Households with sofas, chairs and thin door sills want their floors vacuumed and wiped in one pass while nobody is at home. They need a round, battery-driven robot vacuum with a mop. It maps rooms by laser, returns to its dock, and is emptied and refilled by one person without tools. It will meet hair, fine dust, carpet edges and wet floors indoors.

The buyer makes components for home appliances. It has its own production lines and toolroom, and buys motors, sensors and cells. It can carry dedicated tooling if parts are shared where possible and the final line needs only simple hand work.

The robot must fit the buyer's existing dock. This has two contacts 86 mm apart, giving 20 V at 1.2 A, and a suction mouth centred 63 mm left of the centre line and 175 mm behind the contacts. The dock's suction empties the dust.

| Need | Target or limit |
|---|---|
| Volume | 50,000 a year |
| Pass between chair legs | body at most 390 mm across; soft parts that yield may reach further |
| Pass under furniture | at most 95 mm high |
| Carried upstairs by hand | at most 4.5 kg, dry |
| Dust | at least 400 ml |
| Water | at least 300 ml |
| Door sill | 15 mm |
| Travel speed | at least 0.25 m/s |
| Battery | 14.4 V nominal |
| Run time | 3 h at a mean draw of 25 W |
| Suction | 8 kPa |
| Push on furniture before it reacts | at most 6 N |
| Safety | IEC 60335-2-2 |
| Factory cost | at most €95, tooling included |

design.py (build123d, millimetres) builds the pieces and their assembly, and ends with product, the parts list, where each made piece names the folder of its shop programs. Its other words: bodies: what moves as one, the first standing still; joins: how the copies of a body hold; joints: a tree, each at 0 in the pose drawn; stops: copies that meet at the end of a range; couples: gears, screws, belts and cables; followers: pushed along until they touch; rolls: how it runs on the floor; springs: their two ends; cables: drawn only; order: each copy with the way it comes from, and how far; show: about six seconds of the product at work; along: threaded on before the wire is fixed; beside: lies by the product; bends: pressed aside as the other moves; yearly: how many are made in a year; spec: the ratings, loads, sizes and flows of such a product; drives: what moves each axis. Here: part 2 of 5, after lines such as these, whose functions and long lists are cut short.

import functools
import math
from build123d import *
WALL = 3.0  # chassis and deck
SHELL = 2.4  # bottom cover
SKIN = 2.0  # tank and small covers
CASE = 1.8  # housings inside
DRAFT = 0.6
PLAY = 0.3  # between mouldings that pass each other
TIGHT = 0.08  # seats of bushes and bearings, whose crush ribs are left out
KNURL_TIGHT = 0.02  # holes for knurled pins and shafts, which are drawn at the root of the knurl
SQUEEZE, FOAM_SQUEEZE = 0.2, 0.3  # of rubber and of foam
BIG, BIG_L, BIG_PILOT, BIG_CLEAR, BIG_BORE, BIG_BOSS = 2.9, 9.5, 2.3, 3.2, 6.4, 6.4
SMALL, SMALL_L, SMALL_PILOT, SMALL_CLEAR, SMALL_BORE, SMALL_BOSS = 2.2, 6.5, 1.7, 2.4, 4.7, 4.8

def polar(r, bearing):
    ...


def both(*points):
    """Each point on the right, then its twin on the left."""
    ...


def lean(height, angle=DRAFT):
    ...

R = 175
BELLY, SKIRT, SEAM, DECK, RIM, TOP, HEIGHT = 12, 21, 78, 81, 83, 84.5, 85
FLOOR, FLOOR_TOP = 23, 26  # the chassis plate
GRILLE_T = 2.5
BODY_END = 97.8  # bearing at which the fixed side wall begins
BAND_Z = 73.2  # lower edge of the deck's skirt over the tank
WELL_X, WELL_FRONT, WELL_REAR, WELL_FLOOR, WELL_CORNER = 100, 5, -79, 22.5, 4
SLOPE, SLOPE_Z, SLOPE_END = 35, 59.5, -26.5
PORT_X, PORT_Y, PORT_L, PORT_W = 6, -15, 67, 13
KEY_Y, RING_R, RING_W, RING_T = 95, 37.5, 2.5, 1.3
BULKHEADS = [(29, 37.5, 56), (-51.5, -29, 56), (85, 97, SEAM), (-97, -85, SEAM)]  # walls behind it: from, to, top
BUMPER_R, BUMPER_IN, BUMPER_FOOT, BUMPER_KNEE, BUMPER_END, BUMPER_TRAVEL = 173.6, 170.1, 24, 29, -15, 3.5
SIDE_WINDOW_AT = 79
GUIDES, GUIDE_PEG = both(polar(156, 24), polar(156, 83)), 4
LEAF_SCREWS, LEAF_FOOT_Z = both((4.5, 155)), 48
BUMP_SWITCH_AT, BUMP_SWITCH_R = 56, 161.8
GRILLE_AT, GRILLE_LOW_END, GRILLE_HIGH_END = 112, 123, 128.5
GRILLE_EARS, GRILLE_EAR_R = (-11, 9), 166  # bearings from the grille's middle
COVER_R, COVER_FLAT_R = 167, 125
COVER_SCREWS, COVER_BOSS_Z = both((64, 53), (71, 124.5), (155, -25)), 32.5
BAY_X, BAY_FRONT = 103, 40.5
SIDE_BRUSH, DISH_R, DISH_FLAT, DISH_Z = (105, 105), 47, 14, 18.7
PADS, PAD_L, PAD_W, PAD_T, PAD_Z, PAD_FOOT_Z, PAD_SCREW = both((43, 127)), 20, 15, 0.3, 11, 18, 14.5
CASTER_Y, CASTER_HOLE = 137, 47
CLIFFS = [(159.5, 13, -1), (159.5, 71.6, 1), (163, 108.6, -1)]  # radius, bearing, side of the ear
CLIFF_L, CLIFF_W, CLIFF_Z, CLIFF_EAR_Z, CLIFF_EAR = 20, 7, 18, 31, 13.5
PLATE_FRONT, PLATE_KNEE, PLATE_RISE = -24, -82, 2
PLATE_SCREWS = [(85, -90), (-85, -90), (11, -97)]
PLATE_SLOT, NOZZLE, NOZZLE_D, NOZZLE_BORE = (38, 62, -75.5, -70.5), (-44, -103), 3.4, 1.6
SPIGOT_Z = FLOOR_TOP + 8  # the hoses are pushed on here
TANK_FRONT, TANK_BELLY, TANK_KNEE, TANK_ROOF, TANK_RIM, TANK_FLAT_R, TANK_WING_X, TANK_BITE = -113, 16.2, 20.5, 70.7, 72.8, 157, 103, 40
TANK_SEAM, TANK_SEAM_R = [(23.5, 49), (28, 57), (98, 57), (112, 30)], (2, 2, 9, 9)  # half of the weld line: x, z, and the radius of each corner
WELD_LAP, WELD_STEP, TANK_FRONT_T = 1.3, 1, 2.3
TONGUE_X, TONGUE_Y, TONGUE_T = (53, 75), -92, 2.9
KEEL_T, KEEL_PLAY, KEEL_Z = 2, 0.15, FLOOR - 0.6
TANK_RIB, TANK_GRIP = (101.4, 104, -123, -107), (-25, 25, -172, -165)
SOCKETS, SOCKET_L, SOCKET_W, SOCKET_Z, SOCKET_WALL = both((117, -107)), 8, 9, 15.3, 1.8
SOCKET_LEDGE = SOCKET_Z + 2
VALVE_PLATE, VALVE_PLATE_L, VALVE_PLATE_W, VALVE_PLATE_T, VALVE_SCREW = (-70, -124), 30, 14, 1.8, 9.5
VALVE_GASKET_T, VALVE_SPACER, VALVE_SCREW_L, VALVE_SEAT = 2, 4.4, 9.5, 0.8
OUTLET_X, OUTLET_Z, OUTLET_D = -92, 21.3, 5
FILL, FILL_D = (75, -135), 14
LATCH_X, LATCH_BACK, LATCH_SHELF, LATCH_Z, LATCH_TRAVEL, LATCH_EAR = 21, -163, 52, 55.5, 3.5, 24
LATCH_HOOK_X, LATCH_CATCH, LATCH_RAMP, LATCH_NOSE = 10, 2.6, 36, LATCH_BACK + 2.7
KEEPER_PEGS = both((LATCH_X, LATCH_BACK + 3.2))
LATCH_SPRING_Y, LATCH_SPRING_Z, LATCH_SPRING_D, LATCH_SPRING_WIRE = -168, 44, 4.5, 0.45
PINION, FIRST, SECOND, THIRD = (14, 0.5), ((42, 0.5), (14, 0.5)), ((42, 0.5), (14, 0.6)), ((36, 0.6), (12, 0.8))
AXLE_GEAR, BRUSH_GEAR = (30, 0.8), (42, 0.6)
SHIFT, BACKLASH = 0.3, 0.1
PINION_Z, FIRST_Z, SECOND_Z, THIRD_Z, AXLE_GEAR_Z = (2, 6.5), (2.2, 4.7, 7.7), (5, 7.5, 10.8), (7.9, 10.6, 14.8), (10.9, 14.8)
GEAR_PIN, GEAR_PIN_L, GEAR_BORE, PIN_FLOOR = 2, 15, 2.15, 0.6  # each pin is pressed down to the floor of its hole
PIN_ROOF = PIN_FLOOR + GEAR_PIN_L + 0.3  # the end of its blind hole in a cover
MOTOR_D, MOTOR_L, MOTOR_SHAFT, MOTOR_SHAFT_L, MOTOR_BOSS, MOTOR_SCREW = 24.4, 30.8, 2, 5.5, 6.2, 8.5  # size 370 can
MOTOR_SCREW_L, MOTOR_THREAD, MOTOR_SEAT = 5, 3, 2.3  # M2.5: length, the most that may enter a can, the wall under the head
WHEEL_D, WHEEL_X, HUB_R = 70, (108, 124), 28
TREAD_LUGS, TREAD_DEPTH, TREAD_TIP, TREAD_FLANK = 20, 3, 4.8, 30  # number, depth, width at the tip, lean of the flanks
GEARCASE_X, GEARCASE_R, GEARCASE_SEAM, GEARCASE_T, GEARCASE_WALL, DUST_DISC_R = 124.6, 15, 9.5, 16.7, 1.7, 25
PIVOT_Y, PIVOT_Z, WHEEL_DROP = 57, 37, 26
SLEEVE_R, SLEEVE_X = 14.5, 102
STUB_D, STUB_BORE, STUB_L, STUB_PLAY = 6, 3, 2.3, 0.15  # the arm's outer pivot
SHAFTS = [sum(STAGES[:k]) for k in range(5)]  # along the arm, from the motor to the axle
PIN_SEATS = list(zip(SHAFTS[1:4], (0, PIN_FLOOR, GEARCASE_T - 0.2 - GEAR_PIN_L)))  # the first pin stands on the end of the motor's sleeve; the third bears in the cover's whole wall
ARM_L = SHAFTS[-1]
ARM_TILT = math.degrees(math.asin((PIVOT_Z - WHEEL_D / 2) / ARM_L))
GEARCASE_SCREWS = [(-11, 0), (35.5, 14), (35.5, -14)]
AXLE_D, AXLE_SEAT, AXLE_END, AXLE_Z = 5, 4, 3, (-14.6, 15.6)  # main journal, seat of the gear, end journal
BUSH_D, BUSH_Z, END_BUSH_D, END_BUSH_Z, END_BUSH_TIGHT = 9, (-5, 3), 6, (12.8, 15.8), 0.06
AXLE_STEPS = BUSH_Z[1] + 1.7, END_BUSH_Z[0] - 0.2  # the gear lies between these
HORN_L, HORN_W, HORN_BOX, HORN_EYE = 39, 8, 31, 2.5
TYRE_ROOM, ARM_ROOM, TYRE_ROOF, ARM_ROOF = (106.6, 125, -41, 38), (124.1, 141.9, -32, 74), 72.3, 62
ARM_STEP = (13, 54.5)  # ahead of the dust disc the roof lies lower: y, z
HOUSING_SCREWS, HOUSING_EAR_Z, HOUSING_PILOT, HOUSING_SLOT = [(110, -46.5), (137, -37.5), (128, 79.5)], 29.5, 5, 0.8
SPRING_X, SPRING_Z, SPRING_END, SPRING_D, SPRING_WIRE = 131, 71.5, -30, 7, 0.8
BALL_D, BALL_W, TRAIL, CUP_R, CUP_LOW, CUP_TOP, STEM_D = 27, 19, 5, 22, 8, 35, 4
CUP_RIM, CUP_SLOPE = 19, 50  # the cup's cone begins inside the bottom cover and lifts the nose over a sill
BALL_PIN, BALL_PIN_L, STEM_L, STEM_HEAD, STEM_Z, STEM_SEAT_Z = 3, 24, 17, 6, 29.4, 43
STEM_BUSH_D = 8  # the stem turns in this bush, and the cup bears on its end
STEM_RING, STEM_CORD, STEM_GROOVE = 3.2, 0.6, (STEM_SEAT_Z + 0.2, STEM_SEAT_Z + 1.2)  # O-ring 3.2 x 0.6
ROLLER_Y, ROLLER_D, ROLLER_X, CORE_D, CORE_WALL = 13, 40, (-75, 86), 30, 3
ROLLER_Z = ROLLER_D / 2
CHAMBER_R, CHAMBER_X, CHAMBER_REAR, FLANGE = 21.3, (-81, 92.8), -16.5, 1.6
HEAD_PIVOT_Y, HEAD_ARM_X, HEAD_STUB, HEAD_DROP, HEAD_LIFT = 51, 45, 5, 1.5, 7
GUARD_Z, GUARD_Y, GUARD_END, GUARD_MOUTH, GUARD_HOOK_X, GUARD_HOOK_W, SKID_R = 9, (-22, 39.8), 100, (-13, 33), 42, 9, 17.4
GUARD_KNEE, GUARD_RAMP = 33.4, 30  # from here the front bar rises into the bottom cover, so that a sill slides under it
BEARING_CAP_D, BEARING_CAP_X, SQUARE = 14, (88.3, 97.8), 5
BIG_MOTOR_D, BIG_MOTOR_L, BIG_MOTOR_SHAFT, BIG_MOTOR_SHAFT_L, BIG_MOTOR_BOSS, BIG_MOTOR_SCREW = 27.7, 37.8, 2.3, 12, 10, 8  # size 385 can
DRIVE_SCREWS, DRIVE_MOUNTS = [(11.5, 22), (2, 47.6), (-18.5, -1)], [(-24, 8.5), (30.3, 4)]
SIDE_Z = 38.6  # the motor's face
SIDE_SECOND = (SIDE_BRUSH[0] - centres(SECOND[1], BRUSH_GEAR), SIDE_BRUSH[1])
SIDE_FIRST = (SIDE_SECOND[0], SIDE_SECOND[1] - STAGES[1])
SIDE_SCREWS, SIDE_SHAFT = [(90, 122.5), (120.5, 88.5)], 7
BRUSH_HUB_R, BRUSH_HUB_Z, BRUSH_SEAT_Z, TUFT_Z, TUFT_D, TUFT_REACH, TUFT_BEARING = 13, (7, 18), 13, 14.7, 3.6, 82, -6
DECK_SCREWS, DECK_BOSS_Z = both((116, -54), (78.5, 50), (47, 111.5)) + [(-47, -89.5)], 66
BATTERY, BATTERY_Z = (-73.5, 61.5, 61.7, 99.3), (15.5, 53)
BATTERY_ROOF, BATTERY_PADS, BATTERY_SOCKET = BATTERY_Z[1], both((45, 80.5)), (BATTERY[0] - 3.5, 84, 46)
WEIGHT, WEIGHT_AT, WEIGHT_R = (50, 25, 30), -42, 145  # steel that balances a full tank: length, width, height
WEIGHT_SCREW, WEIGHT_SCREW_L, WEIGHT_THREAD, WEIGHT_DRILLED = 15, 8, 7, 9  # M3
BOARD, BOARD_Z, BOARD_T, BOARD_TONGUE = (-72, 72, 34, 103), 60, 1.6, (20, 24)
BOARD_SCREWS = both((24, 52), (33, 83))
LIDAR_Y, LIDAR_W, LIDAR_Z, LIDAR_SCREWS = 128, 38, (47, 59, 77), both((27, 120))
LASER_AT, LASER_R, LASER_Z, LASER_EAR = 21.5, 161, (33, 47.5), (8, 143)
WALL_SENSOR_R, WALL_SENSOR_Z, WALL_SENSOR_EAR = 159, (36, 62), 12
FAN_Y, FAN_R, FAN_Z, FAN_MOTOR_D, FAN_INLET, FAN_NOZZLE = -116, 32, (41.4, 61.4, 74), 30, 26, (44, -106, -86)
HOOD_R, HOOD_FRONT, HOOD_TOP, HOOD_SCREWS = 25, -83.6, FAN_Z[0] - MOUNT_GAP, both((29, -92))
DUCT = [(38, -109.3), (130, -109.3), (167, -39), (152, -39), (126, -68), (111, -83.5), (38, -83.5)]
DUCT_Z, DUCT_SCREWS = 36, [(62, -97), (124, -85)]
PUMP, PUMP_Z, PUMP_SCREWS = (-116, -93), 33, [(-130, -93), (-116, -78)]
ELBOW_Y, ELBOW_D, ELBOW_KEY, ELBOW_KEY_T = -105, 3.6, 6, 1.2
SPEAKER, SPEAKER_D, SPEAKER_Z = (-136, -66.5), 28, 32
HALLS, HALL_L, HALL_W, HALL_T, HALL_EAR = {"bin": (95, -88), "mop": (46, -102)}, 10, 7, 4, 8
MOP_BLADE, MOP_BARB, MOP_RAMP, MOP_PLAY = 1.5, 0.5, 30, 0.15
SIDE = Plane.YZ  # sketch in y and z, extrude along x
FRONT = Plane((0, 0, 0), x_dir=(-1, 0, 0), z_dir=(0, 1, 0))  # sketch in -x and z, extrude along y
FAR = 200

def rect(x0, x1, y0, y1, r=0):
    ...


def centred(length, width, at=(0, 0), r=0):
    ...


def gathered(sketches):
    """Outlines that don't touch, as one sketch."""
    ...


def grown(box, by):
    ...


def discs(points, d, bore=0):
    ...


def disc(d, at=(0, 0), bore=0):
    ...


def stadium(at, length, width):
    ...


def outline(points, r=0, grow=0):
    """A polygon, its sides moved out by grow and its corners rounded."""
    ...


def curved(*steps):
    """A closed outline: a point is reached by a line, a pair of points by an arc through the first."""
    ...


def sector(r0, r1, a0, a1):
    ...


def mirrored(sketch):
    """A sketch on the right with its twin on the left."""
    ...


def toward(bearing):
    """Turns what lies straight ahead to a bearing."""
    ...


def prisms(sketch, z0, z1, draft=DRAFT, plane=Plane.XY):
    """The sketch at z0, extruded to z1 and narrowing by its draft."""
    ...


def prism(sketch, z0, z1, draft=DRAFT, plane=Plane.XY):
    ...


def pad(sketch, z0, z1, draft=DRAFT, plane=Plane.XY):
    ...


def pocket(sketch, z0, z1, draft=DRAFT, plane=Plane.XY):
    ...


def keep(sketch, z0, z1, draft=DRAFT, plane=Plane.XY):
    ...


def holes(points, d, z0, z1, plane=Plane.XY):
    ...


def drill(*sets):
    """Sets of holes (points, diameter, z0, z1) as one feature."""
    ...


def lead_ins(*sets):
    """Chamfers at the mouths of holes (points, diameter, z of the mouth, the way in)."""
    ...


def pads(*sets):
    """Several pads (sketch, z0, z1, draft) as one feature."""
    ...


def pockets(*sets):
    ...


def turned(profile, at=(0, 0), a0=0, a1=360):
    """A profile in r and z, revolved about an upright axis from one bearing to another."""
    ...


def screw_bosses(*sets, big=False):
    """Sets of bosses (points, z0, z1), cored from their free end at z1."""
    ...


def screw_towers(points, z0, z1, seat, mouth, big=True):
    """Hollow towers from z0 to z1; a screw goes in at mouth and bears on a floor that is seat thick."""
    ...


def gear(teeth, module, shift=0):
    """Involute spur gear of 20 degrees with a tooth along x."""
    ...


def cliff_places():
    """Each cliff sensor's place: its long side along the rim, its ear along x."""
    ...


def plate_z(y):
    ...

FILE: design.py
def make_charging_pad():
    high, radius, end = PAD_FOOT_Z - PAD_Z, 2 * PAD_T, PAD_SCREW + 3
    with BuildPart() as contact:
        with BuildSketch(Plane.XZ.offset(-PAD_W / 2)):
            with BuildLine():
                x, z0, z1 = PAD_L / 2 - PAD_T / 2, PAD_T / 2, high - PAD_T / 2
                FilletPolyline((-end, z1), (-x, z1), (-x, z0), (x, z0), (x, z1), (end, z1), radius=radius + PAD_T / 2)
            trace(line_width=PAD_T)
        extrude(amount=PAD_W)
        holes(both((PAD_SCREW, 0)), SMALL_CLEAR, 0, high)
    return contact.part


# Water tank

@functools.cache
def tank_seam(low, rise=0):
    """All that lies below the tank's weld line, or above it; the line is raised by rise."""
    line = [(-FAR, TANK_SEAM[-1][1]), *[(-x, z) for x, z in TANK_SEAM[::-1]], *TANK_SEAM, (FAR, TANK_SEAM[-1][1])]
    edge = -20 if low else 120
    with BuildSketch() as sketch:
        add(outline([*line, (FAR, edge), (-FAR, edge)]))
        for (x, z), r in zip(TANK_SEAM, TANK_SEAM_R):
            fillet([v for v in sketch.vertices() if math.dist((abs(v.X), v.Y), (x, z)) < 0.01], r)
        if rise:
            offset(amount=rise if low else -rise)
    return prism(sketch.sketch, -FAR - 50, 0, 0, FRONT)


def weld_tongue(outer, inner, start=0):
    """A band in the tank's wall, between two insets, that stands over the weld line. The ridge on it, which melts, is left out"""
    plan = lambda inset, more: disc(2 * (R - inset)) - rect(-FAR, FAR, TANK_FRONT - inset - more, FAR) - disc(2 * (TANK_BITE + inset + more), (0, TANK_FRONT))
    more = TANK_FRONT_T - SKIN
    return (prism(plan(outer, more) - plan(inner, more), SKIRT, TANK_ROOF, 0) & tank_seam(True, WELD_LAP)) - tank_seam(True, start)


def tank_front(inset, z0, z1):
    """What the body of the robot takes from the tank's round, widening from z0 to z1."""
    plan = rect(-FAR, FAR, TANK_FRONT - inset, 0) + disc(2 * (TANK_BITE + inset), (0, TANK_FRONT))
    return prism(plan if inset else plan & disc(2 * (R - 2.6)), z0, z1, -DRAFT)


def tank_end():
    """What lies ahead of the tank's slanted ends."""
    low, high = polar(R, GRILLE_LOW_END)[1] - 0.6, polar(R, GRILLE_HIGH_END)[1] - 0.6
    knee = TANK_SEAM[-1][1]
    middle = low + (high - low) * (knee - SKIRT) / (BAND_Z - SKIRT)
    return prism(outline([(middle - lean(knee), 0), (middle, knee), (high, BAND_Z), (high, TOP), (0, TOP), (0, 0)]), -FAR, FAR, 0, SIDE)


def tank_round(inset=0):
    top, r = TANK_SEAM[1][1], R - inset
    with BuildPart() as tub:
        knee = r - lean(top - TANK_KNEE), TANK_KNEE + inset
        blend = (TANK_FLAT_R + knee[0]) / 2, TANK_BELLY + inset + (TANK_KNEE - TANK_BELLY) / 4
        add(turned(curved((0, TANK_BELLY + inset), (TANK_FLAT_R, TANK_BELLY + inset), (blend, knee), (r, top), (0, top))))
        step = TANK_WING_X - inset * 0.6
        pocket(mirrored(outline([(step - 3, TANK_BELLY - 5 + inset), (step + 3, SKIRT + inset), (FAR, SKIRT + inset), (FAR, TANK_BELLY - 5 + inset)])), -FAR, 0, 0, FRONT)
        keep(rect(-FAR, FAR, -FAR, -60), 0, TOP, 0)
    return tub.part


def tank_tub(inset=0):
    return tank_round(inset) - (tank_front(TANK_FRONT_T, TANK_SEAM[1][1], 0) if inset else tank_front(0, BELLY, TOP))


def latch_recess(grow=0):
    rooms = (LATCH_EAR, LATCH_BACK - 2.6, LATCH_BACK), (LATCH_HOOK_X + PLAY, LATCH_BACK - 1, LATCH_NOSE + PLAY)
    return rect(-LATCH_X - grow, LATCH_X + grow, -FAR, LATCH_BACK + grow) + [rect(*grown((-x, x, y0, y1), grow)) for x, y0, y1 in rooms]


def tank_hood(inset=0):
    low, r = TANK_SEAM[-1][1], R - inset
    top = TANK_ROOF - inset
    rim = [(r - lean(TANK_RIM - low), TANK_RIM), (r - 2.3, TANK_RIM), (r - 2.4, top)] if not inset else [(r - lean(top - low), top)]
    with BuildPart() as hood:
        add(turned([(0, low - 2), (r + lean(2), low - 2), *rim, (0, top)]))
        add(tank_front(inset, BELLY, TOP), mode=Mode.SUBTRACT)
        keep(rect(-FAR, FAR, -FAR, -60), 0, TOP, 0)
        pocket(latch_recess(inset + lean(TANK_RIM - LATCH_SHELF)), TANK_RIM, LATCH_SHELF - inset * 1.8)
    return hood.part


def valve_screws():
    return [(VALVE_PLATE[0] + side * VALVE_SCREW, VALVE_PLATE[1]) for side in (1, -1)]


def make_tank_bottom():
    inside = TANK_BELLY + SKIN
    with BuildPart() as tank:
        add(tank_tub())
        pad(mirrored(rect(*TANK_RIB, 0.8)), SKIRT + 0.5, SOCKET_Z)
        add(prism(rect(*TANK_GRIP), BELLY, FLOOR) - Pos(0, 0, 0.8) * tank_round(), mode=Mode.SUBTRACT)  # finger grip
        add(tank_tub(SKIN), mode=Mode.SUBTRACT)
        pad(mirrored(rect(TANK_WING_X + 3, FAR, TANK_FRONT - 1, -90)) & disc(2 * R - 3), SKIRT, FLOOR - PLAY, 0)  # wings, which slide under the chassis
        add(tank_end(), mode=Mode.SUBTRACT)
        add(tank_seam(True), mode=Mode.INTERSECT)
        add(weld_tongue(WELD_STEP + 0.1, SKIN - 0.1, -0.4))
        pad(mirrored(rect(*TONGUE_X, TANK_FRONT - 1.5, TONGUE_Y, 1)), TANK_BELLY, TANK_BELLY + TONGUE_T, 0)
        pad(disc(2 * TANK_BITE + 2, (0, TANK_FRONT)) & rect(-FAR, FAR, -FAR, TANK_FRONT - 0.5), TANK_BELLY, inside, 0)  # passes under the blower
        tail, nose = TANK_FRONT - TANK_BITE - 1, TANK_FRONT - 1
        pad(mirrored(outline([(0, tail), (KEEL_T / 2, tail), (KEEL_T / 2, nose - 3), (KEEL_T / 2 - 0.5, nose), (0, nose)])), inside, KEEL_Z)  # the keel runs between two rails, in line with the pull
        for x, y in SOCKETS:  # take the mop plate's blades
            socket = (x - SOCKET_L / 2, x + SOCKET_L / 2, y - SOCKET_W / 2, y + SOCKET_W / 2)
            way, inner = math.copysign(1, x), abs(x) - SOCKET_L / 2 - SOCKET_WALL
            gusset = outline([(-way * u, z) for u, z in ((TANK_WING_X + 3.2, SKIRT), (inner, SOCKET_Z), (FAR, SOCKET_Z), (FAR, SKIRT))])
            add(prism(gusset, -FAR, 0, 0, FRONT) & prism(rect(0, x + way * (SOCKET_L / 2 + SOCKET_WALL), *grown(socket, SOCKET_WALL)[2:]), SKIRT, SOCKET_Z))
            pocket(rect(*socket), SOCKET_Z, SOCKET_LEDGE, 0)
            pocket(centred(SOCKET_L + 2 * MOP_BARB + 0.4, SOCKET_W + 0.2, (x, y)), FLOOR, SOCKET_LEDGE)  # their barbs hang on this ledge
        pad(stadium(VALVE_PLATE, VALVE_PLATE_L + 4, VALVE_PLATE_W + 4), inside, inside + 3)
        pad(discs(valve_screws(), SMALL_BOSS + 0.4), inside, inside + VALVE_SCREW_L + 1)
        pocket(stadium(VALVE_PLATE, VALVE_PLATE_L + 0.4, VALVE_PLATE_W + 0.4), TANK_BELLY, TANK_BELLY + VALVE_PLATE_T + VALVE_GASKET_T * (1 - SQUEEZE))
        holes(valve_screws(), SMALL_PILOT, TANK_BELLY, TANK_BELLY + VALVE_SEAT + VALVE_SCREW_L + 0.6)
        holes([VALVE_PLATE], 6, TANK_BELLY, FLOOR)
        holes([(-OUTLET_X, OUTLET_Z)], OUTLET_D, TANK_FRONT - 3, TANK_FRONT + 1, FRONT)
    return tank.part


def make_tank_top():
    with BuildPart() as tank:
        add(tank_hood())
        add(tank_hood(SKIN), mode=Mode.SUBTRACT)
        add(tank_end(), mode=Mode.SUBTRACT)
        add(tank_seam(False), mode=Mode.INTERSECT)
        add(weld_tongue(WELD_STEP, SKIN + 0.6, -0.4), mode=Mode.SUBTRACT)
        pad(disc(LATCH_SPRING_D + 3.6, (0, LATCH_SPRING_Y)), TANK_SEAM[0][1], LATCH_SPRING_Z - 1.5)
        pocket(disc(LATCH_SPRING_D + 0.7, (0, LATCH_SPRING_Y)), LATCH_SHELF, LATCH_SPRING_Z)
        holes([FILL], FILL_D, TANK_ROOF - 3, TANK_ROOF)
        pad(discs(KEEPER_PEGS, 2), TANK_ROOF, TANK_ROOF + 1.5, 0)
    return tank.part


def make_tank_latch():
    back, face, top = LATCH_BACK - PLAY, LATCH_BACK - 2.3, BAND_Z + LATCH_CATCH
    crest, slim = face + 0.6, lean(TANK_ROOF - LATCH_Z)
    with BuildPart() as latch:
        pad(rect(PLAY - LATCH_X, LATCH_X - PLAY, -FAR, back - 0.1) & disc(2 * R - 1), LATCH_Z, LATCH_Z + 3.5)
        pad(rect(PLAY - LATCH_EAR, LATCH_EAR - PLAY, face, back), LATCH_Z, TANK_ROOF)
        pad(rect(0.8 - LATCH_HOOK_X, LATCH_HOOK_X - 0.8, face + slim, back - slim), TANK_ROOF, top)
        pad(mirrored(rect(LATCH_HOOK_X - 2, LATCH_HOOK_X, face, LATCH_NOSE)), LATCH_Z, top)  # ribs, on which the deck presses it down
        pocket(outline([(crest, top), (crest + 6, top), (crest + 6, top - lean(6, LATCH_RAMP))]), -FAR, FAR, 0, SIDE)  # lead-in
    return latch.part


def make_latch_keeper():
    with BuildPart() as keeper:
        pad(rect(-LATCH_EAR - 6, LATCH_EAR + 6, LATCH_BACK - 5, LATCH_NOSE + 5, 1.5), 0, TANK_RIM - TANK_ROOF - 0.2, 0)
        pocket(rect(1 - LATCH_X, LATCH_X - 1, -FAR, LATCH_BACK + PLAY) + rect(-LATCH_HOOK_X - 0.6, LATCH_HOOK_X + 0.6, -FAR, LATCH_NOSE + 0.6), 0, 3, 0)
        holes(KEEPER_PEGS, 2.25, 0, 3)
    return keeper.part


def make_fill_plug():
    r, wall, top = FILL_D / 2, 1.5, 1.7
    band = r + wall * SQUEEZE
    with BuildPart() as plug:
        add(turned([(0, 0.3), (band - wall - 0.1, 0.3), (band - wall, -4.5), (r - 0.3, -4.5), (band + 0.3, -2.6), (band, -SKIN - 0.1), (band, 0), (r + 3, 0), (r + 3, top), (0, top)]))
        pad(rect(r, r + 11, -4, 4, 2), 0, top, 0)
        holes([(0, 0)], 1.3, 0, top)  # the vent is a slit that opens inward
    return plug.part


def make_valve_plate():  # it only shuts a drain hole
    with BuildPart() as plate:
        pad(stadium((0, 0), VALVE_PLATE_L, VALVE_PLATE_W), 0, VALVE_PLATE_T, 0)
        pad(disc(10, bore=6), 0, -0.8, 0)
        pad(disc(6 - PLAY, bore=3.3), VALVE_PLATE_T, VALVE_PLATE_T + VALVE_GASKET_T + 0.8, 0)
        pad(discs(both((VALVE_SCREW, 0)), VALVE_SPACER), VALVE_PLATE_T, VALVE_PLATE_T + VALVE_GASKET_T * (1 - SQUEEZE), 0)  # set the gasket's squeeze
        holes(both((VALVE_SCREW, 0)), SMALL_BORE, 0, VALVE_SEAT)
        holes(both((VALVE_SCREW, 0)), SMALL_CLEAR, 0, VALVE_PLATE_T + VALVE_GASKET_T)
    return plate.part


def make_valve_gasket():
    with BuildPart() as gasket:
        pad(stadium((0, 0), VALVE_PLATE_L - 1, VALVE_PLATE_W - 1), 0, VALVE_GASKET_T, 0)
        holes([(0, 0)], 6, 0, VALVE_GASKET_T)
        holes(both((VALVE_SCREW, 0)), VALVE_SPACER + 0.1, 0, VALVE_GASKET_T)
    return gasket.part


def head_bearings():
    """From and to, along x, of the two ribs that carry an arm of the brush head."""
    return [(HEAD_ARM_X + side * 5.9 - 1.5, HEAD_ARM_X + side * 5.9 + 1.5) for side in (-1, 1)]


# Chassis

def bay_plan(inset=0):
    """What lies ahead of the tank."""
    front = TANK_FRONT + 0.8 + inset
    return rect(-FAR, FAR, front, FAR) + disc(2 * (TANK_BITE - 0.8 - inset), (0, TANK_FRONT))


def battery_well(grow=0):
    return rect(*grown(BATTERY, 0.8 + grow), 1 + grow)


def battery_slot():
    return rect(BATTERY_SOCKET[0] - 16, BATTERY_SOCKET[0] + 7, BATTERY_SOCKET[1] - 7, BATTERY_SOCKET[1] + 7, 1)


WEIGHT_PLACE = toward(WEIGHT_AT) * Pos(0, WEIGHT_R)


def weight_screws():
    return [tuple((WEIGHT_PLACE * Pos(*at)).position)[:2] for at in both((WEIGHT_SCREW, 0))]


def make_balance_weight():
    with BuildPart() as weight:
        pad(centred(*WEIGHT[:2]), 0, WEIGHT[2], 0)
        holes(both((WEIGHT_SCREW, 0)), 2.5, 0, WEIGHT_DRILLED)
        holes(both((WEIGHT_SCREW, 0)), 3, 0, WEIGHT_THREAD)
    return weight.part


def hall_screws():
    return [(x + HALL_EAR, y) for x, y in HALLS.values()]


def cradle(r, x0, x1):
    return prism(disc(2 * r, (PIVOT_Y, PIVOT_Z)), x0, x1, 0, SIDE)


def cliff_screws():
    return [tuple((place * Pos(CLIFF_EAR, 0)).position)[:2] for place in cliff_places()]


def laser_screws():
    return [tuple((toward(side * LASER_AT) * Pos(x, y)).position)[:2] for side in (1, -1) for x, y in both(LASER_EAR)]


def wall_sensor_screw():
    return tuple((toward(SIDE_WINDOW_AT) * Pos(WALL_SENSOR_EAR, WALL_SENSOR_R)).position)[:2]


def grille_screws():
    return both(*[polar(GRILLE_EAR_R, GRILLE_AT + a) for a in GRILLE_EARS])


def pad_screws():
    return [(x + side * PAD_SCREW, y) for x, y in PADS for side in (1, -1)]


SWITCH_PITCH, SWITCH_HOLE, SWITCH_L, SWITCH_T = 6.5, 2, 12.8, 5.8  # subminiature microswitch 13 x 6
SWITCH_HOOK_Y, SWITCH_BARB = (-2.2, 0.8), 0.35
BUMP_SEATS = [toward(side * BUMP_SWITCH_AT) * Pos(0, BUMP_SWITCH_R, FLOOR_TOP) for side in (1, -1)]
CABLE_HOLES, CABLE_HOLE_D = PADS, 6
NOSE_RIB, NOSE_RIB_Z = 2.2, 42


def switch_window():
    """The room under a hook's barb, down through the wall that the switch lies on."""
    back = SWITCH_L / 2 + 0.15
    return prism(rect(back - 1.5, back, SWITCH_HOOK_Y[0] - 0.2, SWITCH_HOOK_Y[1] + 0.2), -WALL, SWITCH_T + 0.05, 0)


def switch_seat(place):
    """Two pegs that locate a microswitch, and a hook that snaps over it."""
    back, barb, tip = SWITCH_L / 2 + 0.15, SWITCH_T + 0.05, SWITCH_L / 2 - SWITCH_BARB
    section = [(back, 0), (back + 0.06, barb), (tip, barb), (tip, barb + 0.4), (back + 0.2, barb + 1.8), (back + 1, barb + 1.8), (back + 1.1, 0)]
    hook = prism(outline([(-x, z) for x, z in section]), -FAR, FAR, 0, FRONT) & prism(rect(0, FAR, *SWITCH_HOOK_Y), 0, TOP)
    add(place * switch_window(), mode=Mode.SUBTRACT)
    add([place * solid for solid in [hook, *prisms(discs(both((SWITCH_PITCH / 2, 0)), SWITCH_HOLE - 0.15), 0, 5, 0)]])


def nose_ribs():
    """Ribs that tie the caster's dome to the battery's well, and ribs at the left bulkhead and the well's corner that locate the balance weight."""
    half, well = NOSE_RIB / 2, BATTERY[3] + 2
    ribs = [rect(x - half, x + half, well, CASTER_Y + math.sqrt(CUP_R ** 2 - x * x) - 3) for x in (-16, -8, 8, 16)]
    end = WEIGHT[0] / 2 + PLAY + half
    ribs += [WEIGHT_PLACE * rect(x - half, x + half, start, WEIGHT[1] / 2 + 1) for x, start in ((-end, -WEIGHT[1] / 2), (end, -WEIGHT[1] / 2))]
    ribs += [WEIGHT_PLACE * rect(12 - half, 12 + half, -20, -WEIGHT[1] / 2 - PLAY)]
    return gathered(ribs)

def make_chassis():
    rim, caster, housing_screws = COVER_R - BUMPER_TRAVEL, (0, CASTER_Y), both(*HOUSING_SCREWS)
    floor_screws = grille_screws() + HOOD_SCREWS + SIDE_SCREWS + hall_screws()
    with BuildPart() as chassis:
        plan = disc(2 * rim) + sector(150, R - GRILLE_T - PLAY, BODY_END, 360 - BODY_END) + mirrored(sector(150, rim + 1.4, BUMP_SWITCH_AT - 3.2, BUMP_SWITCH_AT + 3.2))
        pad(plan & bay_plan(), FLOOR, FLOOR_TOP, 0)
        # cradles of the motor sleeves
        trough = cradle(SLEEVE_R + 0.2 + WALL, 0, FAR) & prism(rect(84.5, ARM_ROOM[0], 0, FAR), FLOOR_TOP, BELLY)
        add([trough, trough.mirror(Plane.YZ)])
        bore = cradle(SLEEVE_R + 0.2, 0, FAR) & prism(rect(86.5, ARM_ROOM[0] + 1, 0, FAR), FLOOR_TOP, BELLY)
        add([bore, bore.mirror(Plane.YZ)], mode=Mode.SUBTRACT)
        # openings for the brush head and the well, the wheels and the cliff sensors
        openings = [rect(PLAY - BAY_X, BAY_X - PLAY, HOOD_FRONT, BAY_FRONT + 2.5, 2), mirrored(rect(*TYRE_ROOM) + rect(*ARM_ROOM))]
        openings += [place * centred(CLIFF_L + 2 * PLAY, CLIFF_W + 2 * PLAY) for place in cliff_places()[4:]]
        openings += [toward(side * a) * rect(-CLIFF_L / 2 - PLAY, CLIFF_L / 2 + PLAY, r - CLIFF_W / 2 - PLAY, R) for r, a, ear in CLIFFS[:2] for side in (1, -1)]
        pocket(gathered(openings), FLOOR, FLOOR_TOP, 0)
        # battery well and caster dome
        pads((battery_well(WALL), FLOOR_TOP, BATTERY_ROOF + WALL), (disc(2 * (CUP_R + 1.2 + WALL), caster), FLOOR_TOP, CUP_TOP + 0.05 + WALL))
        pad(nose_ribs(), FLOOR_TOP, NOSE_RIB_Z)
        pockets((battery_well(), FLOOR, BATTERY_ROOF), (disc(2 * (CUP_R + 1.2), caster), FLOOR, CUP_TOP + 0.05))
        # walls: the tank's bay, girders beside the brush head, a wall ahead of it, the battery's skirt, bulkheads
        girders = mirrored(rect(BAY_X - 0.2, TYRE_ROOM[0] - CASE - 0.1, PLATE_KNEE, BAY_FRONT - 1))
        pads(((bay_plan() - bay_plan(2.8)) & disc(2 * (R - GRILLE_T - 0.6)), FLOOR_TOP, SEAM), (girders, FLOOR_TOP, 44), (girders, FLOOR, BELLY + SHELL + 0.2),
             (rect(-72, 72, BAY_FRONT + 2.6, BAY_FRONT + 5.6), FLOOR_TOP, BOARD_Z - 4), (battery_well(WALL - 0.4) - battery_well(), FLOOR, BELLY + 6),
             *[(sector(rim - 3.6, rim - 0.2, a0, a1), FLOOR_TOP, top) for a0, a1, top in BULKHEADS])
        pocket(battery_slot(), BELLY, BOARD_Z)  # the pack's plug and lead come down through this
        pad(gathered(mirrored(rect(x - 1, x + 1, BAY_FRONT + 4, BATTERY[2] - 2.5)) for x in (0, 12, 38, 52)), FLOOR_TOP, BATTERY_ROOF)  # webs
        pads((mirrored(rect(54, 59, BAY_FRONT + 3, BAY_FRONT + 5.2)), BOARD_Z - 4, BOARD_Z), (centred(8, 2, (0, KEY_Y)), BATTERY_ROOF + WALL, BOARD_Z))  # carry the board at the wheels' plugs and the key
        # bearings of the brush head, open below
        pads(*[(mirrored(rect(x0, x1, HEAD_PIVOT_Y - 5, HEAD_PIVOT_Y + 5)), FLOOR, ROLLER_Z - HEAD_STUB / 2) for x0, x1 in head_bearings()])
        seat = HEAD_STUB / 2 + 0.1
        pocket(curved((HEAD_PIVOT_Y - seat - 0.1, 17), (HEAD_PIVOT_Y - seat, ROLLER_Z), ((HEAD_PIVOT_Y, ROLLER_Z + seat), (HEAD_PIVOT_Y + seat, ROLLER_Z)), (HEAD_PIVOT_Y + seat + 0.1, 17)), -60, 60, 0, SIDE)
        # guides for the tank's tongues, its keel and the bumper; seats for its switches
        rail = lambda x: mirrored(rect(x - 0.9, x + 0.9, TANK_FRONT + 2, TONGUE_Y - 4))
        slot, tail = KEEL_T / 2 + KEEL_PLAY, TANK_FRONT - TANK_BITE + 1.5
        pads(*[(rail(x), FLOOR, TANK_BELLY + TONGUE_T + 0.2) for x in (TONGUE_X[0] + 3, TONGUE_X[1] - 3)],
             (mirrored(outline([(slot, TANK_FRONT - 1), (slot, tail + 3), (slot + 1, tail), (slot + SKIN, tail), (slot + SKIN, TANK_FRONT - 1)])), FLOOR, TANK_BELLY + SKIN + 0.5),
             (discs(GUIDES, GUIDE_PEG), FLOOR, SKIRT - 0.2, 0))
        for place in BUMP_SEATS:
            switch_seat(place)
        # seats of the caster's bush, the side brush's gears, the blower's nozzle, the speaker and the water elbow; the water nozzle
        pads((disc(STEM_BUSH_D + 2 * CASE, caster), CUP_TOP + WALL, STEM_SEAT_Z + CASE),
             (disc(SIDE_SHAFT + 4.2, SIDE_BRUSH), FLOOR_TOP, SIDE_Z - SECOND_Z[2] - 0.1, 0), (disc(SIDE_SHAFT + 4.2, SIDE_BRUSH), FLOOR, DISH_Z + SHELL + 0.3, 0),
             (disc(4.6, SIDE_FIRST), FLOOR_TOP, SIDE_Z - FIRST_Z[2] - 0.2), (disc(4.6, SIDE_SECOND), FLOOR_TOP, SIDE_Z - SECOND_Z[2] - 0.2, 0),
             (rect(DUCT[0][0] - 3, DUCT[0][0] - 1, *FAN_NOZZLE[1:]), FLOOR_TOP, FAN_Z[0] - 0.2), (disc(SPEAKER_D, SPEAKER, SPEAKER_D - 4), FLOOR_TOP, SPEAKER_Z),
             (disc(ELBOW_D + 3.6, (OUTLET_X, ELBOW_Y)), FLOOR_TOP, FLOOR_TOP + 2.5, 0),
             (disc(NOZZLE_D, NOZZLE), FLOOR_TOP, SPIGOT_Z), (disc(NOZZLE_D, NOZZLE), FLOOR, plate_z(NOZZLE[1])))
        pocket(centred(ELBOW_KEY + 0.2, ELBOW_KEY + 0.2, (OUTLET_X, ELBOW_Y)), FLOOR, FLOOR + ELBOW_KEY_T, 0)
        # screw bosses
        screw_towers(DECK_SCREWS, FLOOR_TOP, DECK_BOSS_Z, SHELL, FLOOR)
        pad(discs(DECK_SCREWS[:2], BIG_BORE + 3, BIG_BOSS + PLAY), DECK_BOSS_Z, DECK_BOSS_Z + 2, 0)  # pilots for the deck
        pad(discs(both(*HOUSING_SCREWS[::2]), HOUSING_PILOT), FLOOR_TOP, FLOOR_TOP + 1.2, 0)  # and for the wheel housings
        pads((discs(COVER_SCREWS, BIG_BOSS), FLOOR_TOP, COVER_BOSS_Z), (discs(housing_screws, BIG_BOSS - 0.4), FLOOR, FLOOR - 3.2),
             (discs(PLATE_SCREWS, SMALL_BOSS), FLOOR_TOP, FLOOR_TOP + 2.5, 0), (discs(floor_screws, SMALL_BOSS), FLOOR, FLOOR - 1.5, 0))
        screw_bosses((pad_screws(), FLOOR, PAD_FOOT_Z), (cliff_screws(), FLOOR_TOP, CLIFF_EAR_Z), (laser_screws(), FLOOR_TOP, LASER_Z[0]),
                     ([wall_sensor_screw()], FLOOR_TOP, WALL_SENSOR_Z[0]), (LIDAR_SCREWS, FLOOR_TOP, LIDAR_Z[0]), (PUMP_SCREWS, FLOOR_TOP, PUMP_Z),
                     (DUCT_SCREWS, FLOOR_TOP, DUCT_Z), (BOARD_SCREWS[:2], FLOOR_TOP, BOARD_Z), (BOARD_SCREWS[2:], BATTERY_ROOF + WALL, BOARD_Z),
                     (LEAF_SCREWS, CUP_TOP + WALL, LEAF_FOOT_Z))
        drill((COVER_SCREWS + housing_screws, BIG_PILOT, BELLY, COVER_BOSS_Z), (PLATE_SCREWS + floor_screws, SMALL_PILOT, BELLY, FLOOR_TOP + 3),
              ([caster], STEM_BUSH_D - TIGHT, CUP_TOP, STEM_SEAT_Z), ([SIDE_BRUSH], SIDE_SHAFT + 0.2, BELLY, SIDE_Z), ([SIDE_FIRST, SIDE_SECOND], GEAR_PIN - KNURL_TIGHT, FLOOR + PIN_FLOOR, SIDE_Z),
              (CABLE_HOLES, CABLE_HOLE_D, FLOOR, FLOOR_TOP), ([(OUTLET_X, ELBOW_Y)], ELBOW_D + 0.1, FLOOR, FLOOR_TOP + 3), ([NOZZLE], NOZZLE_BORE, BELLY, SPIGOT_Z),
              (weight_screws(), 3.4, FLOOR, FLOOR_TOP))
        holes([caster], STEM_RING + 3 * STEM_CORD, STEM_SEAT_Z, STEM_SEAT_Z + CASE)  # the stem's O-ring lies inside the bush's shoulder
        lead_ins((DECK_SCREWS[:2], BIG_BOSS + PLAY, DECK_BOSS_Z + 2, -1), ([caster], STEM_BUSH_D, CUP_TOP + 0.05, 1), ([SIDE_BRUSH], SIDE_SHAFT + 0.2, SIDE_Z - SECOND_Z[2] - 0.1, -1),
                 ([SIDE_FIRST], GEAR_PIN, SIDE_Z - FIRST_Z[2] - 0.2, -1), ([SIDE_SECOND], GEAR_PIN, SIDE_Z - SECOND_Z[2] - 0.2, -1))
    return chassis.part


# Gears; z runs from the motor's face

def compound_gear(wheel, pinion, levels, shift=0, hub=None):
    with BuildPart() as gears:
        pad(gear(*wheel, -shift), levels[0], levels[1], 0)
        pad(gear(*pinion, SHIFT), levels[1], levels[2], 0)
        if hub:
            pad(disc(4), hub, levels[0], 0)
        holes([(0, 0)], GEAR_BORE, 0, GEARCASE_T)
    return gears.part


def make_motor_pinion():
    with BuildPart() as pinion:
        pad(gear(*PINION, SHIFT), *PINION_Z, 0)
        holes([(0, 0)], MOTOR_SHAFT - 2 * KNURL_TIGHT, PINION_Z[0], MOTOR_SHAFT_L)  # it bottoms on the shaft's end
        lead_ins(([(0, 0)], MOTOR_SHAFT, PINION_Z[0], 1))
    return pinion.part


def make_first_gear():
    return compound_gear(*FIRST, FIRST_Z, SHIFT, hub=GEARCASE_WALL + 0.2)


def make_second_gear():
    return compound_gear(*SECOND, SECOND_Z, SHIFT)


def make_third_gear():
    return compound_gear(*THIRD, THIRD_Z, SHIFT)


def make_axle_gear():
    with BuildPart() as wheel:
        pad(gear(*AXLE_GEAR, -SHIFT), *AXLE_GEAR_Z, 0)
        pad(disc(AXLE_D + 3.6), AXLE_GEAR_Z[0], AXLE_STEPS[0], 0)
        holes([(0, 0)], END_BUSH_D + 4, AXLE_STEPS[1], AXLE_GEAR_Z[1])  # the cover's boss lies in here
        holes([(0, 0)], AXLE_SEAT - KNURL_TIGHT, 0, GEARCASE_T)
    return wheel.part


def make_side_brush_gear():
    top, under = SIDE_Z - THIRD_Z[0], SIDE_Z - SECOND_Z[2] + 0.1
    with BuildPart() as wheel:
        pad(gear(*BRUSH_GEAR, -SHIFT), under, top, 0)
        pad(disc(SIDE_SHAFT), under, BRUSH_HUB_Z[1])
        pad(centred(SQUARE - 0.4, SQUARE - 0.4, r=0.6), BRUSH_HUB_Z[1], BRUSH_SEAT_Z)
        pocket(disc(3.3), top, BRUSH_HUB_Z[1] + 2)
        holes([(0, 0)], SMALL_PILOT, BRUSH_SEAT_Z, BRUSH_HUB_Z[1] + 0.5)
    return wheel.part


# Wheel modules: the left one, with z outward from the motor's face, x toward the axle and y up

MOTOR_HOLES, BIG_MOTOR_HOLES = [(0, MOTOR_SCREW), (0, -MOTOR_SCREW)], both((BIG_MOTOR_SCREW, 0))


def gearcase_plan(inset=0, horn=False):
    plan = stadium((ARM_L / 2, 0), ARM_L + 2 * (GEARCASE_R - inset), 2 * (GEARCASE_R - inset))
    return plan + Rot(0, 0, ARM_TILT) * rect(inset - HORN_W / 2, HORN_W / 2 - inset, 0, HORN_BOX - inset, 0.5) if horn else plan


HORN_TAB_Z = SPRING_X - GEARCASE_X - 1.5, SPRING_X - GEARCASE_X + 1.5


def horn_tab():
    return Rot(0, 0, ARM_TILT) * (rect(0.2 - HORN_W / 2, HORN_W / 2 - 0.2, HORN_BOX - 10, HORN_L, 2.5) & rect(-FAR, FAR, HORN_BOX - 1, FAR))


@functools.cache
def make_left_gearcase():
    axle, floor = (ARM_L, 0), GEARCASE_WALL
    with BuildPart() as case:
        pad(gearcase_plan(horn=True), 0, GEARCASE_SEAM)
        pad(discs(GEARCASE_SCREWS[1:], SMALL_BORE + 2.6), 0, GEARCASE_SEAM)
        pad(disc(2 * DUST_DISC_R, axle), 0, floor, 0)
        pocket(gearcase_plan(floor), GEARCASE_SEAM, floor)
        pocket(Rot(0, 0, ARM_TILT) * rect(floor - HORN_W / 2, HORN_W / 2 - floor, GEARCASE_R + 0.5, HORN_BOX - floor), GEARCASE_SEAM, floor)
        pad(horn_tab(), *HORN_TAB_Z, 0)  # its eye lies on the spring's line and takes the hook
        holes([polar(SPRING_Z - PIVOT_Z, -ARM_TILT)], HORN_EYE, 0, GEARCASE_SEAM)
        pad(disc(2 * SLEEVE_R, bore=MOTOR_D + 0.4), 0, SLEEVE_X - GEARCASE_X)  # the arm swings on this sleeve
        holes([(0, 0)], MOTOR_BOSS + 0.1, 0, floor)
        pad(discs(MOTOR_HOLES, 6), floor, MOTOR_SEAT, 0)
        holes(MOTOR_HOLES, 2.8, 0, MOTOR_SEAT)
        pad(disc(4.2, (SHAFTS[2], 0)), floor, SECOND_Z[0] - 0.2)
        pad(disc(4.6, (SHAFTS[3], 0)), floor, THIRD_Z[0] - 0.2)
        drill(*[([(x, 0)], GEAR_PIN - KNURL_TIGHT, z, GEARCASE_SEAM) for x, z in PIN_SEATS])
        pad(disc(BUSH_D + 4, axle), 0, BUSH_Z[0])
        pad(disc(BUSH_D + 4, axle), floor, BUSH_Z[1] + 1.5, 0)
        holes([axle], BUSH_D - TIGHT, *BUSH_Z)
        holes([axle], AXLE_D + 0.6, 0, GEARCASE_SEAM)
        pad(discs(GEARCASE_SCREWS, SMALL_BOSS + 0.2), floor, GEARCASE_SEAM)
        holes(GEARCASE_SCREWS, SMALL_PILOT, floor + 0.2, GEARCASE_SEAM)
        lead_ins(([axle], BUSH_D, BUSH_Z[0], 1), ([(SHAFTS[2], 0)], GEAR_PIN, SECOND_Z[0] - 0.2, -1), ([(SHAFTS[3], 0)], GEAR_PIN, THIRD_Z[0] - 0.2, -1))
    return case.part


def make_right_gearcase():
    return mirror(make_left_gearcase(), Plane.XZ)


def make_gearcase_cover():
    inside, inset = GEARCASE_T - GEARCASE_WALL, lean(GEARCASE_SEAM)
    with BuildPart() as cover:
        pad(gearcase_plan(inset), GEARCASE_SEAM, GEARCASE_T)
        fillet(cover.edges().group_by(Axis.Z)[-1], 1.2)
        pocket(gearcase_plan(GEARCASE_WALL), GEARCASE_SEAM, inside)
        pad(disc(SMALL_BORE + 2.4, GEARCASE_SCREWS[0]), inside, GEARCASE_SEAM)
        pad(discs(GEARCASE_SCREWS[1:], SMALL_BORE + 2.4), GEARCASE_SEAM, GEARCASE_T)
        holes(GEARCASE_SCREWS, SMALL_BORE - 0.2, GEARCASE_T, GEARCASE_SEAM + 1.5)
        holes(GEARCASE_SCREWS, SMALL_CLEAR, GEARCASE_SEAM, GEARCASE_T)
        pad(disc(STUB_D, bore=STUB_BORE), GEARCASE_T, GEARCASE_T + STUB_L)  # carries the arm outside the spring's line
        pad(disc(4.4, (SHAFTS[1], 0)), inside, FIRST_Z[2] + 0.2)
        pad(disc(4.4, (SHAFTS[2], 0)), inside, SECOND_Z[2] + 0.2)
        pad(disc(END_BUSH_D + 3.2, (ARM_L, 0)), inside, END_BUSH_Z[0], 0)
        pocket(centred(GEAR_PIN + 0.3, GEAR_PIN + 0.05, (SHAFTS[1], 0), 0.8), 0, PIN_ROOF, 0)  # a slot for the least loaded pin: the other two locate the cover
        holes([(SHAFTS[2], 0)], GEAR_PIN + 0.05, 0, PIN_ROOF)
        holes([(SHAFTS[3], 0)], GEAR_PIN + 0.05, inside, GEARCASE_T)
        holes([(ARM_L, 0)], END_BUSH_D - END_BUSH_TIGHT, *END_BUSH_Z)
        lead_ins(([(ARM_L, 0)], END_BUSH_D, END_BUSH_Z[0], 1), ([(SHAFTS[1], 0)], GEAR_PIN, FIRST_Z[2] + 0.2, 1), ([(SHAFTS[2], 0)], GEAR_PIN, SECOND_Z[2] + 0.2, 1))
    return cover.part


HUB_Z = WHEEL_X[0] - GEARCASE_X, WHEEL_X[1] - GEARCASE_X


def make_wheel_hub():
    inner, outer = HUB_Z
    with BuildPart() as hub:
        pad(disc(2 * HUB_R), inner, outer)
        pocket(disc(2 * (HUB_R - WALL)), outer, inner + WALL)
        pad(disc(11), inner + WALL, BUSH_Z[0] - 0.2)
        for k in range(6):
            pad(toward(60 * k) * rect(-0.7, 0.7, 5, HUB_R - 1.5), inner + WALL, BUSH_Z[0] - 2)
        pocket(disc(AXLE_D + 0.3), BUSH_Z[0] - 0.2, AXLE_Z[0] + 7, 2)
        holes([(0, 0)], AXLE_D - 4 * KNURL_TIGHT, AXLE_Z[0], outer)
    return hub.part


def tread_lug():
    """The section of a lug, which runs straight across the tyre and hooks over a sill's edge."""
    foot, tip = WHEEL_D / 2 - TREAD_DEPTH - 0.8, WHEEL_D / 2 + 0.1
    half = lambda r: TREAD_TIP / 2 + lean(WHEEL_D / 2 - r, TREAD_FLANK)
    return outline([(-half(foot), foot), (half(foot), foot), (half(tip), tip), (-half(tip), tip)])


def make_tyre():
    inner, outer = HUB_Z
    with BuildPart() as tyre:
        pad(disc(WHEEL_D - 2 * TREAD_DEPTH), inner, outer, 0)
        pad(gathered(toward(360 * k / TREAD_LUGS) * tread_lug() for k in range(TREAD_LUGS)), inner, outer, 0)
        keep(disc(WHEEL_D), inner, outer, 0)
        pocket(disc(2 * HUB_R), inner, outer)
    return tyre.part


def headed_pin(d, length, head):
    """Its shank rises from z = 0; the knurls that grip the mouldings are rolled on."""
    with BuildPart() as pin:
        add(turned([(0, -1.5), (head / 2 - 0.3, -1.5), (head / 2, -1.2), (head / 2, 0), (d / 2, 0), (d / 2, length - 0.5), (d / 2 - 0.3, length), (0, length)]))
    return pin.part


def make_wheel_axle():
    """Stepped, so that the knurl for the gear passes through the bush untouched, and the gear stops on a shoulder."""
    (start, end), (shoulder, neck), (main, seat, tip) = AXLE_Z, AXLE_STEPS, (AXLE_D / 2, AXLE_SEAT / 2, AXLE_END / 2)
    with BuildPart() as axle:
        add(turned([(0, start), (main - 0.3, start), (main, start + 0.5), (main, shoulder - 0.9), (seat, shoulder), (seat, neck - 0.9), (tip, neck), (tip, end - 0.3), (tip - 0.2, end), (0, end)]))
    return axle.part


def horn_face(swing, side, z):
    """Where, along y, the front (side 1) or rear face of the horn passes the height z."""
    slant = -swing
    return PIVOT_Y + lean(z - PIVOT_Z, slant) + side * HORN_W / 2 / math.cos(math.radians(slant))


LOW_ROOF = ARM_STEP[1] + CASE
DROP_SWITCH = (GEARCASE_X + GEARCASE_SEAM - 0.2, horn_face(WHEEL_DROP, -1, LOW_ROOF + 4.5) - 6.2)  # the horn reaches its lever 3 degrees before the wheel hangs free


def pivot_arch(r, splay=DRAFT):
    """A seat round the arm's pivot, open below."""
    foot = r + lean(PIVOT_Z - FLOOR, splay)
    return curved((PIVOT_Y - foot, FLOOR), (PIVOT_Y - r, PIVOT_Z), ((PIVOT_Y, PIVOT_Z + r), (PIVOT_Y + r, PIVOT_Z)), (PIVOT_Y + foot, FLOOR))


def wheel_rooms(grow=0):
    with BuildPart() as rooms:
        pad(rect(*grown(TYRE_ROOM, grow), grow), FLOOR_TOP, TYRE_ROOF + grow)
        knee = TYRE_ROOM[3] + grow * math.sqrt(2)
        pocket(outline([(knee + 10, TYRE_ROOF - 28), (knee + 10, TYRE_ROOF + 10), (knee - 28, TYRE_ROOF + 10)]), 0, FAR, 0, SIDE)  # the arm's horn swings past here
        arm = prism(rect(*grown(ARM_ROOM, grow), grow), FLOOR_TOP, ARM_ROOF + grow)
        add(arm - prism(rect(0, FAR, ARM_STEP[0] + grow, FAR), TOP, ARM_STEP[1] + grow))
        arch = prism(pivot_arch(SLEEVE_R + 0.2 + grow), ARM_ROOM[0] + 1, SLEEVE_X - 2, DRAFT, SIDE)  # it tapers as the sleeve does
        add(arch & prism(rect(SLEEVE_X if grow else SLEEVE_X - 1, ARM_ROOM[0] + 1, 0, FAR), FLOOR_TOP, TOP))
        if not grow:  # the slot in the outer wall that drops over the cover's stub
            add(prism(pivot_arch(STUB_D / 2 + STUB_PLAY, 3), 0, FAR, 0, SIDE) & prism(rect(ARM_ROOM[1] - 1, ARM_ROOM[1] + CASE + 1, 0, FAR), FLOOR_TOP, TOP))
    return rooms.part


@functools.cache
def make_right_wheel_housing():
    roof = ARM_ROOF + CASE
    slots = lambda points, d: gathered(Pos(*at) * toward(90) * stadium((0, 0), d + HOUSING_SLOT, d) for at in points)
    with BuildPart() as housing:
        add(wheel_rooms(CASE))
        for x, y in HOUSING_SCREWS:
            pad(centred(7.5, 11, (x, y - math.copysign(1.5, y)), 3), FLOOR_TOP, HOUSING_EAR_Z)
        pad(rect(TYRE_ROOM[1] + 0.5, SPRING_X + 4.5, SPRING_END - 3, SPRING_END), roof, SPRING_Z + 5)  # the spring hooks over this lug
        pocket(centred(1.4, 6, (SPRING_X, SPRING_END - 1.5)), SPRING_Z + 5, SPRING_Z + 2, 0)
        for y0, y1, foot in ((SPRING_END - 1, ARM_STEP[0], roof), (DROP_SWITCH[1] + 10, PIVOT_Y + 2, LOW_ROOF)):  # keep the leads off the spring and the horn
            pad(rect(SPRING_X + 4.2, SPRING_X + 5.9, y0, y1), foot, SPRING_Z + 4.5)
        switch_seat(Pos(*DROP_SWITCH, LOW_ROOF))
        add(wheel_rooms(), mode=Mode.SUBTRACT)
        pocket(rect(ARM_ROOM[0] + 0.2, GEARCASE_X + GEARCASE_SEAM + 0.5, horn_face(WHEEL_DROP, -1, LOW_ROOF) - 0.02, horn_face(0, 1, LOW_ROOF) + 0.02), ARM_STEP[1], LOW_ROOF, 0)  # its ends stop the arm
        holes(HOUSING_SCREWS[2:], BIG_CLEAR, FLOOR_TOP, HOUSING_EAR_Z)
        pocket(slots(HOUSING_SCREWS[:2], BIG_CLEAR), FLOOR_TOP, HOUSING_EAR_Z, 0)
        holes(HOUSING_SCREWS[2:], HOUSING_PILOT + 0.2, FLOOR_TOP, FLOOR_TOP + 1.4)  # a hole at the pivot and a slot at the rear take the chassis's pilots
        pocket(slots(HOUSING_SCREWS[:1], HOUSING_PILOT + 0.2), FLOOR_TOP, FLOOR_TOP + 1.4, 0)
    return housing.part


def make_left_wheel_housing():
    return mirror(make_right_wheel_housing(), Plane.YZ)


def coil(d, wire, length):
    with BuildPart() as spring:
        pad(disc(d, bore=d - 2 * wire), 0, length, 0)
    return spring.part


WHEEL_SPRING_L = horn_face(0, -1, SPRING_Z) - SPRING_END


def make_wheel_spring():
    return coil(SPRING_D, SPRING_WIRE, WHEEL_SPRING_L)


def make_latch_spring():
    return coil(LATCH_SPRING_D, LATCH_SPRING_WIRE, LATCH_Z - LATCH_SPRING_Z)


# Caster, about its stem

def ball_room(grow=0):
    return centred(BALL_W + 1.4 + 2 * grow, BALL_D + 1.6 + 2 * grow, (0, -TRAIL), 7 + grow)


def make_caster_cup():
    land, roof = 1.2, BALL_D + 0.8
    foot = CUP_R - lean(land) - lean(CUP_RIM - land - CUP_LOW, 90 - CUP_SLOPE)
    bowl = lambda inset: turned([(0, CUP_LOW + inset), (foot - lean(inset, CUP_SLOPE / 2), CUP_LOW + inset), (CUP_R - lean(land) - inset, CUP_RIM - land + lean(inset, 45 - CUP_SLOPE / 2)),
                                 (CUP_R - inset, CUP_RIM), (0, CUP_RIM)])
    with BuildPart() as cup:
        add(bowl(0))
        add(bowl(CASE), mode=Mode.SUBTRACT)
        add(prism(ball_room(CASE), CUP_LOW, roof + CASE) - (prism(disc(FAR), CUP_LOW, CUP_RIM, 0) - bowl(CASE / 2)))
        pad(disc(STEM_D + 5.4), roof + CASE, CUP_TOP)
        chamfer(cup.edges().group_by(Axis.Z)[-1], 1)  # it bears on the bush alone
        pocket(ball_room(), CUP_LOW, roof)
        drill(([(0, 0)], STEM_HEAD + PLAY, roof, STEM_Z), ([(0, 0)], STEM_D - 4 * KNURL_TIGHT, roof, CUP_TOP))
        holes([(-TRAIL, BALL_D / 2)], BALL_PIN - KNURL_TIGHT, -CUP_R, CUP_R, SIDE)
    return cup.part


def make_caster_roller():
    r, half = BALL_D / 2, BALL_W / 2
    with BuildPart() as roller:
        edge, bore = math.sqrt(r * r - half * half), BALL_PIN / 2 + 0.05
        add(turned(curved((bore + lean(half), -half), (edge, -half), ((r, 0), (edge, half)), (bore + lean(half), half), (bore, 0))))
        for way in (1, -1):
            pocket(disc(2 * edge - 1.6, bore=BALL_PIN + 4), way * half, way * 1.2)
    return roller.part


def make_caster_stem():
    with BuildPart() as stem:
        add(headed_pin(STEM_D, STEM_L, STEM_HEAD))
        pocket(disc(STEM_D + 1, bore=STEM_RING), *[z - STEM_Z for z in STEM_GROOVE], 0)  # its O-ring springs out over the bush, and lets a hand pull the caster off
    return stem.part


# Brush head

def roof_point(across, along):
    """A point of the chamber's flat roof, which lies parallel to the well's slope."""
    c, s = math.cos(math.radians(SLOPE)), math.sin(math.radians(SLOPE))
    return ROLLER_Y - across * s + along * c, ROLLER_Z + across * c + along * s


def chamber(grow=0):
    r = CHAMBER_R + grow
    top, rear = roof_point(r, 0), CHAMBER_REAR + CASE - grow
    knee = (rear + 0.15, top[1] - lean(top[0] - rear - 0.15, SLOPE))
    return curved((ROLLER_Y + r + 0.05, ROLLER_Z), ((ROLLER_Y + polar(r, 30)[0], ROLLER_Z + polar(r, 30)[1]), top), knee, (rear, ROLLER_Z))


BOOT_ALONG, BOOT_W, BOOT_PRESS = -8.2, 15.5, 2
BOOT_H = (SLOPE_Z - ROLLER_Z) * math.cos(math.radians(SLOPE)) + (ROLLER_Y - WELL_FRONT) * math.sin(math.radians(SLOPE)) - WALL - CHAMBER_R - CASE + BOOT_PRESS
HEAD_FRONT = ROLLER_Y + CHAMBER_R + CASE


def make_brush_frame():
    left, right = CHAMBER_X
    mounts = [(ROLLER_Y - u, ROLLER_Z + v) for u, v in DRIVE_MOUNTS]
    with BuildPart() as frame:
        add(prism(chamber(CASE), left, FAR, 0, SIDE) & prism(rect(-FAR, right + SKIN, -FAR, FAR), ROLLER_Z, TOP))
        add(prism(disc(BEARING_CAP_D + 0.2 + 2 * CASE, (ROLLER_Y, ROLLER_Z)), right, FAR, 0, SIDE) & prism(rect(0, BEARING_CAP_X[1], -FAR, FAR), ROLLER_Z, TOP))
        for y, z in mounts:  # lugs for the drive
            add(prism(rect(left - 1, left + 8, y - 2.6, y + 2.6), ROLLER_Z, z + 2.6) & prism(rect(left, 0, -FAR, FAR), 0, TOP, 0))
        for y0, y1 in ((CHAMBER_REAR - FLANGE, CHAMBER_REAR + 1), (HEAD_FRONT - 1, HEAD_FRONT + FLANGE)):  # ledges for the guard's hooks
            pad(mirrored(rect(GUARD_HOOK_X - 12, GUARD_HOOK_X + 5, y0, y1)), ROLLER_Z, ROLLER_Z + SKIN, 0)
        stop = GUARD_HOOK_X + GUARD_HOOK_W / 2 + 0.1
        pad(mirrored(rect(stop, stop + SKIN, CHAMBER_REAR - FLANGE - 1.4, CHAMBER_REAR + 1)), ROLLER_Z, ROLLER_Z + SKIN, 0)  # keep the guard from sliding sideways
        pad(mirrored(rect(HEAD_ARM_X - 4, HEAD_ARM_X + 4, HEAD_FRONT - 1, HEAD_PIVOT_Y)), ROLLER_Z, ROLLER_Z + SKIN, 0)  # arms
        for side in (1, -1):
            pad(disc(HEAD_STUB, (HEAD_PIVOT_Y, ROLLER_Z)), side * (HEAD_ARM_X - 7.5), side * (HEAD_ARM_X + 7.5), 0, SIDE)
        add(prism(chamber(), -FAR, FAR, 0, SIDE) & prism(rect(-FAR, right, -FAR, FAR), ROLLER_Z, TOP), mode=Mode.SUBTRACT)
        holes([(ROLLER_Y, ROLLER_Z)], BEARING_CAP_D + 0.2, 0, FAR, SIDE)
        pocket(stadium((PORT_X, roof_point(CHAMBER_R + CASE, BOOT_ALONG)[0]), PORT_L - 2, BOOT_W * math.cos(math.radians(SLOPE))), SLOPE_Z, ROLLER_Z)
        holes(mounts, SMALL_PILOT, left, left + 6, SIDE)
    return frame.part


def boot_section(grow):
    return stadium((0, 0), PORT_L - 1 + 2 * grow, BOOT_W + 0.6 + 2 * grow)


def make_suction_boot():  # a bellows of 40 Shore A, at its free height
    wall, fold, lip = 1.1, 4.5, 0.9
    skew = (PORT_Y - roof_point(CHAMBER_R + CASE + BOOT_H - BOOT_PRESS, BOOT_ALONG)[0]) / math.cos(math.radians(SLOPE))  # its lip lands round the well's port
    with BuildPart() as boot:
        for grow, mode in ((wall, Mode.ADD), (0, Mode.SUBTRACT)):
            loft([Pos(0, k * skew, k * BOOT_H) * boot_section(grow + out).faces()[0] for k, out in ((0, 0), (0.5, fold), (1, lip))], ruled=True, mode=mode)
    return boot.part


def guard_hooks():
    """Each hook's x, the y of its inner face, and the way its barb points."""
    return [(side * x, y, way) for side in (1, -1) for x, y, way in ((GUARD_HOOK_X, CHAMBER_REAR - FLANGE - 0.2, 1), (GUARD_HOOK_X - 7, HEAD_FRONT + FLANGE + 0.2, -1))]


def guard_skid(r, x0, x1):
    return prism(disc(2 * r, (ROLLER_Y, ROLLER_Z)), x0, x1, 0, SIDE)

def guard_z(y):
    """The height of the guard's underside."""
    return GUARD_Z + lean(max(y - GUARD_KNEE, 0), GUARD_RAMP)
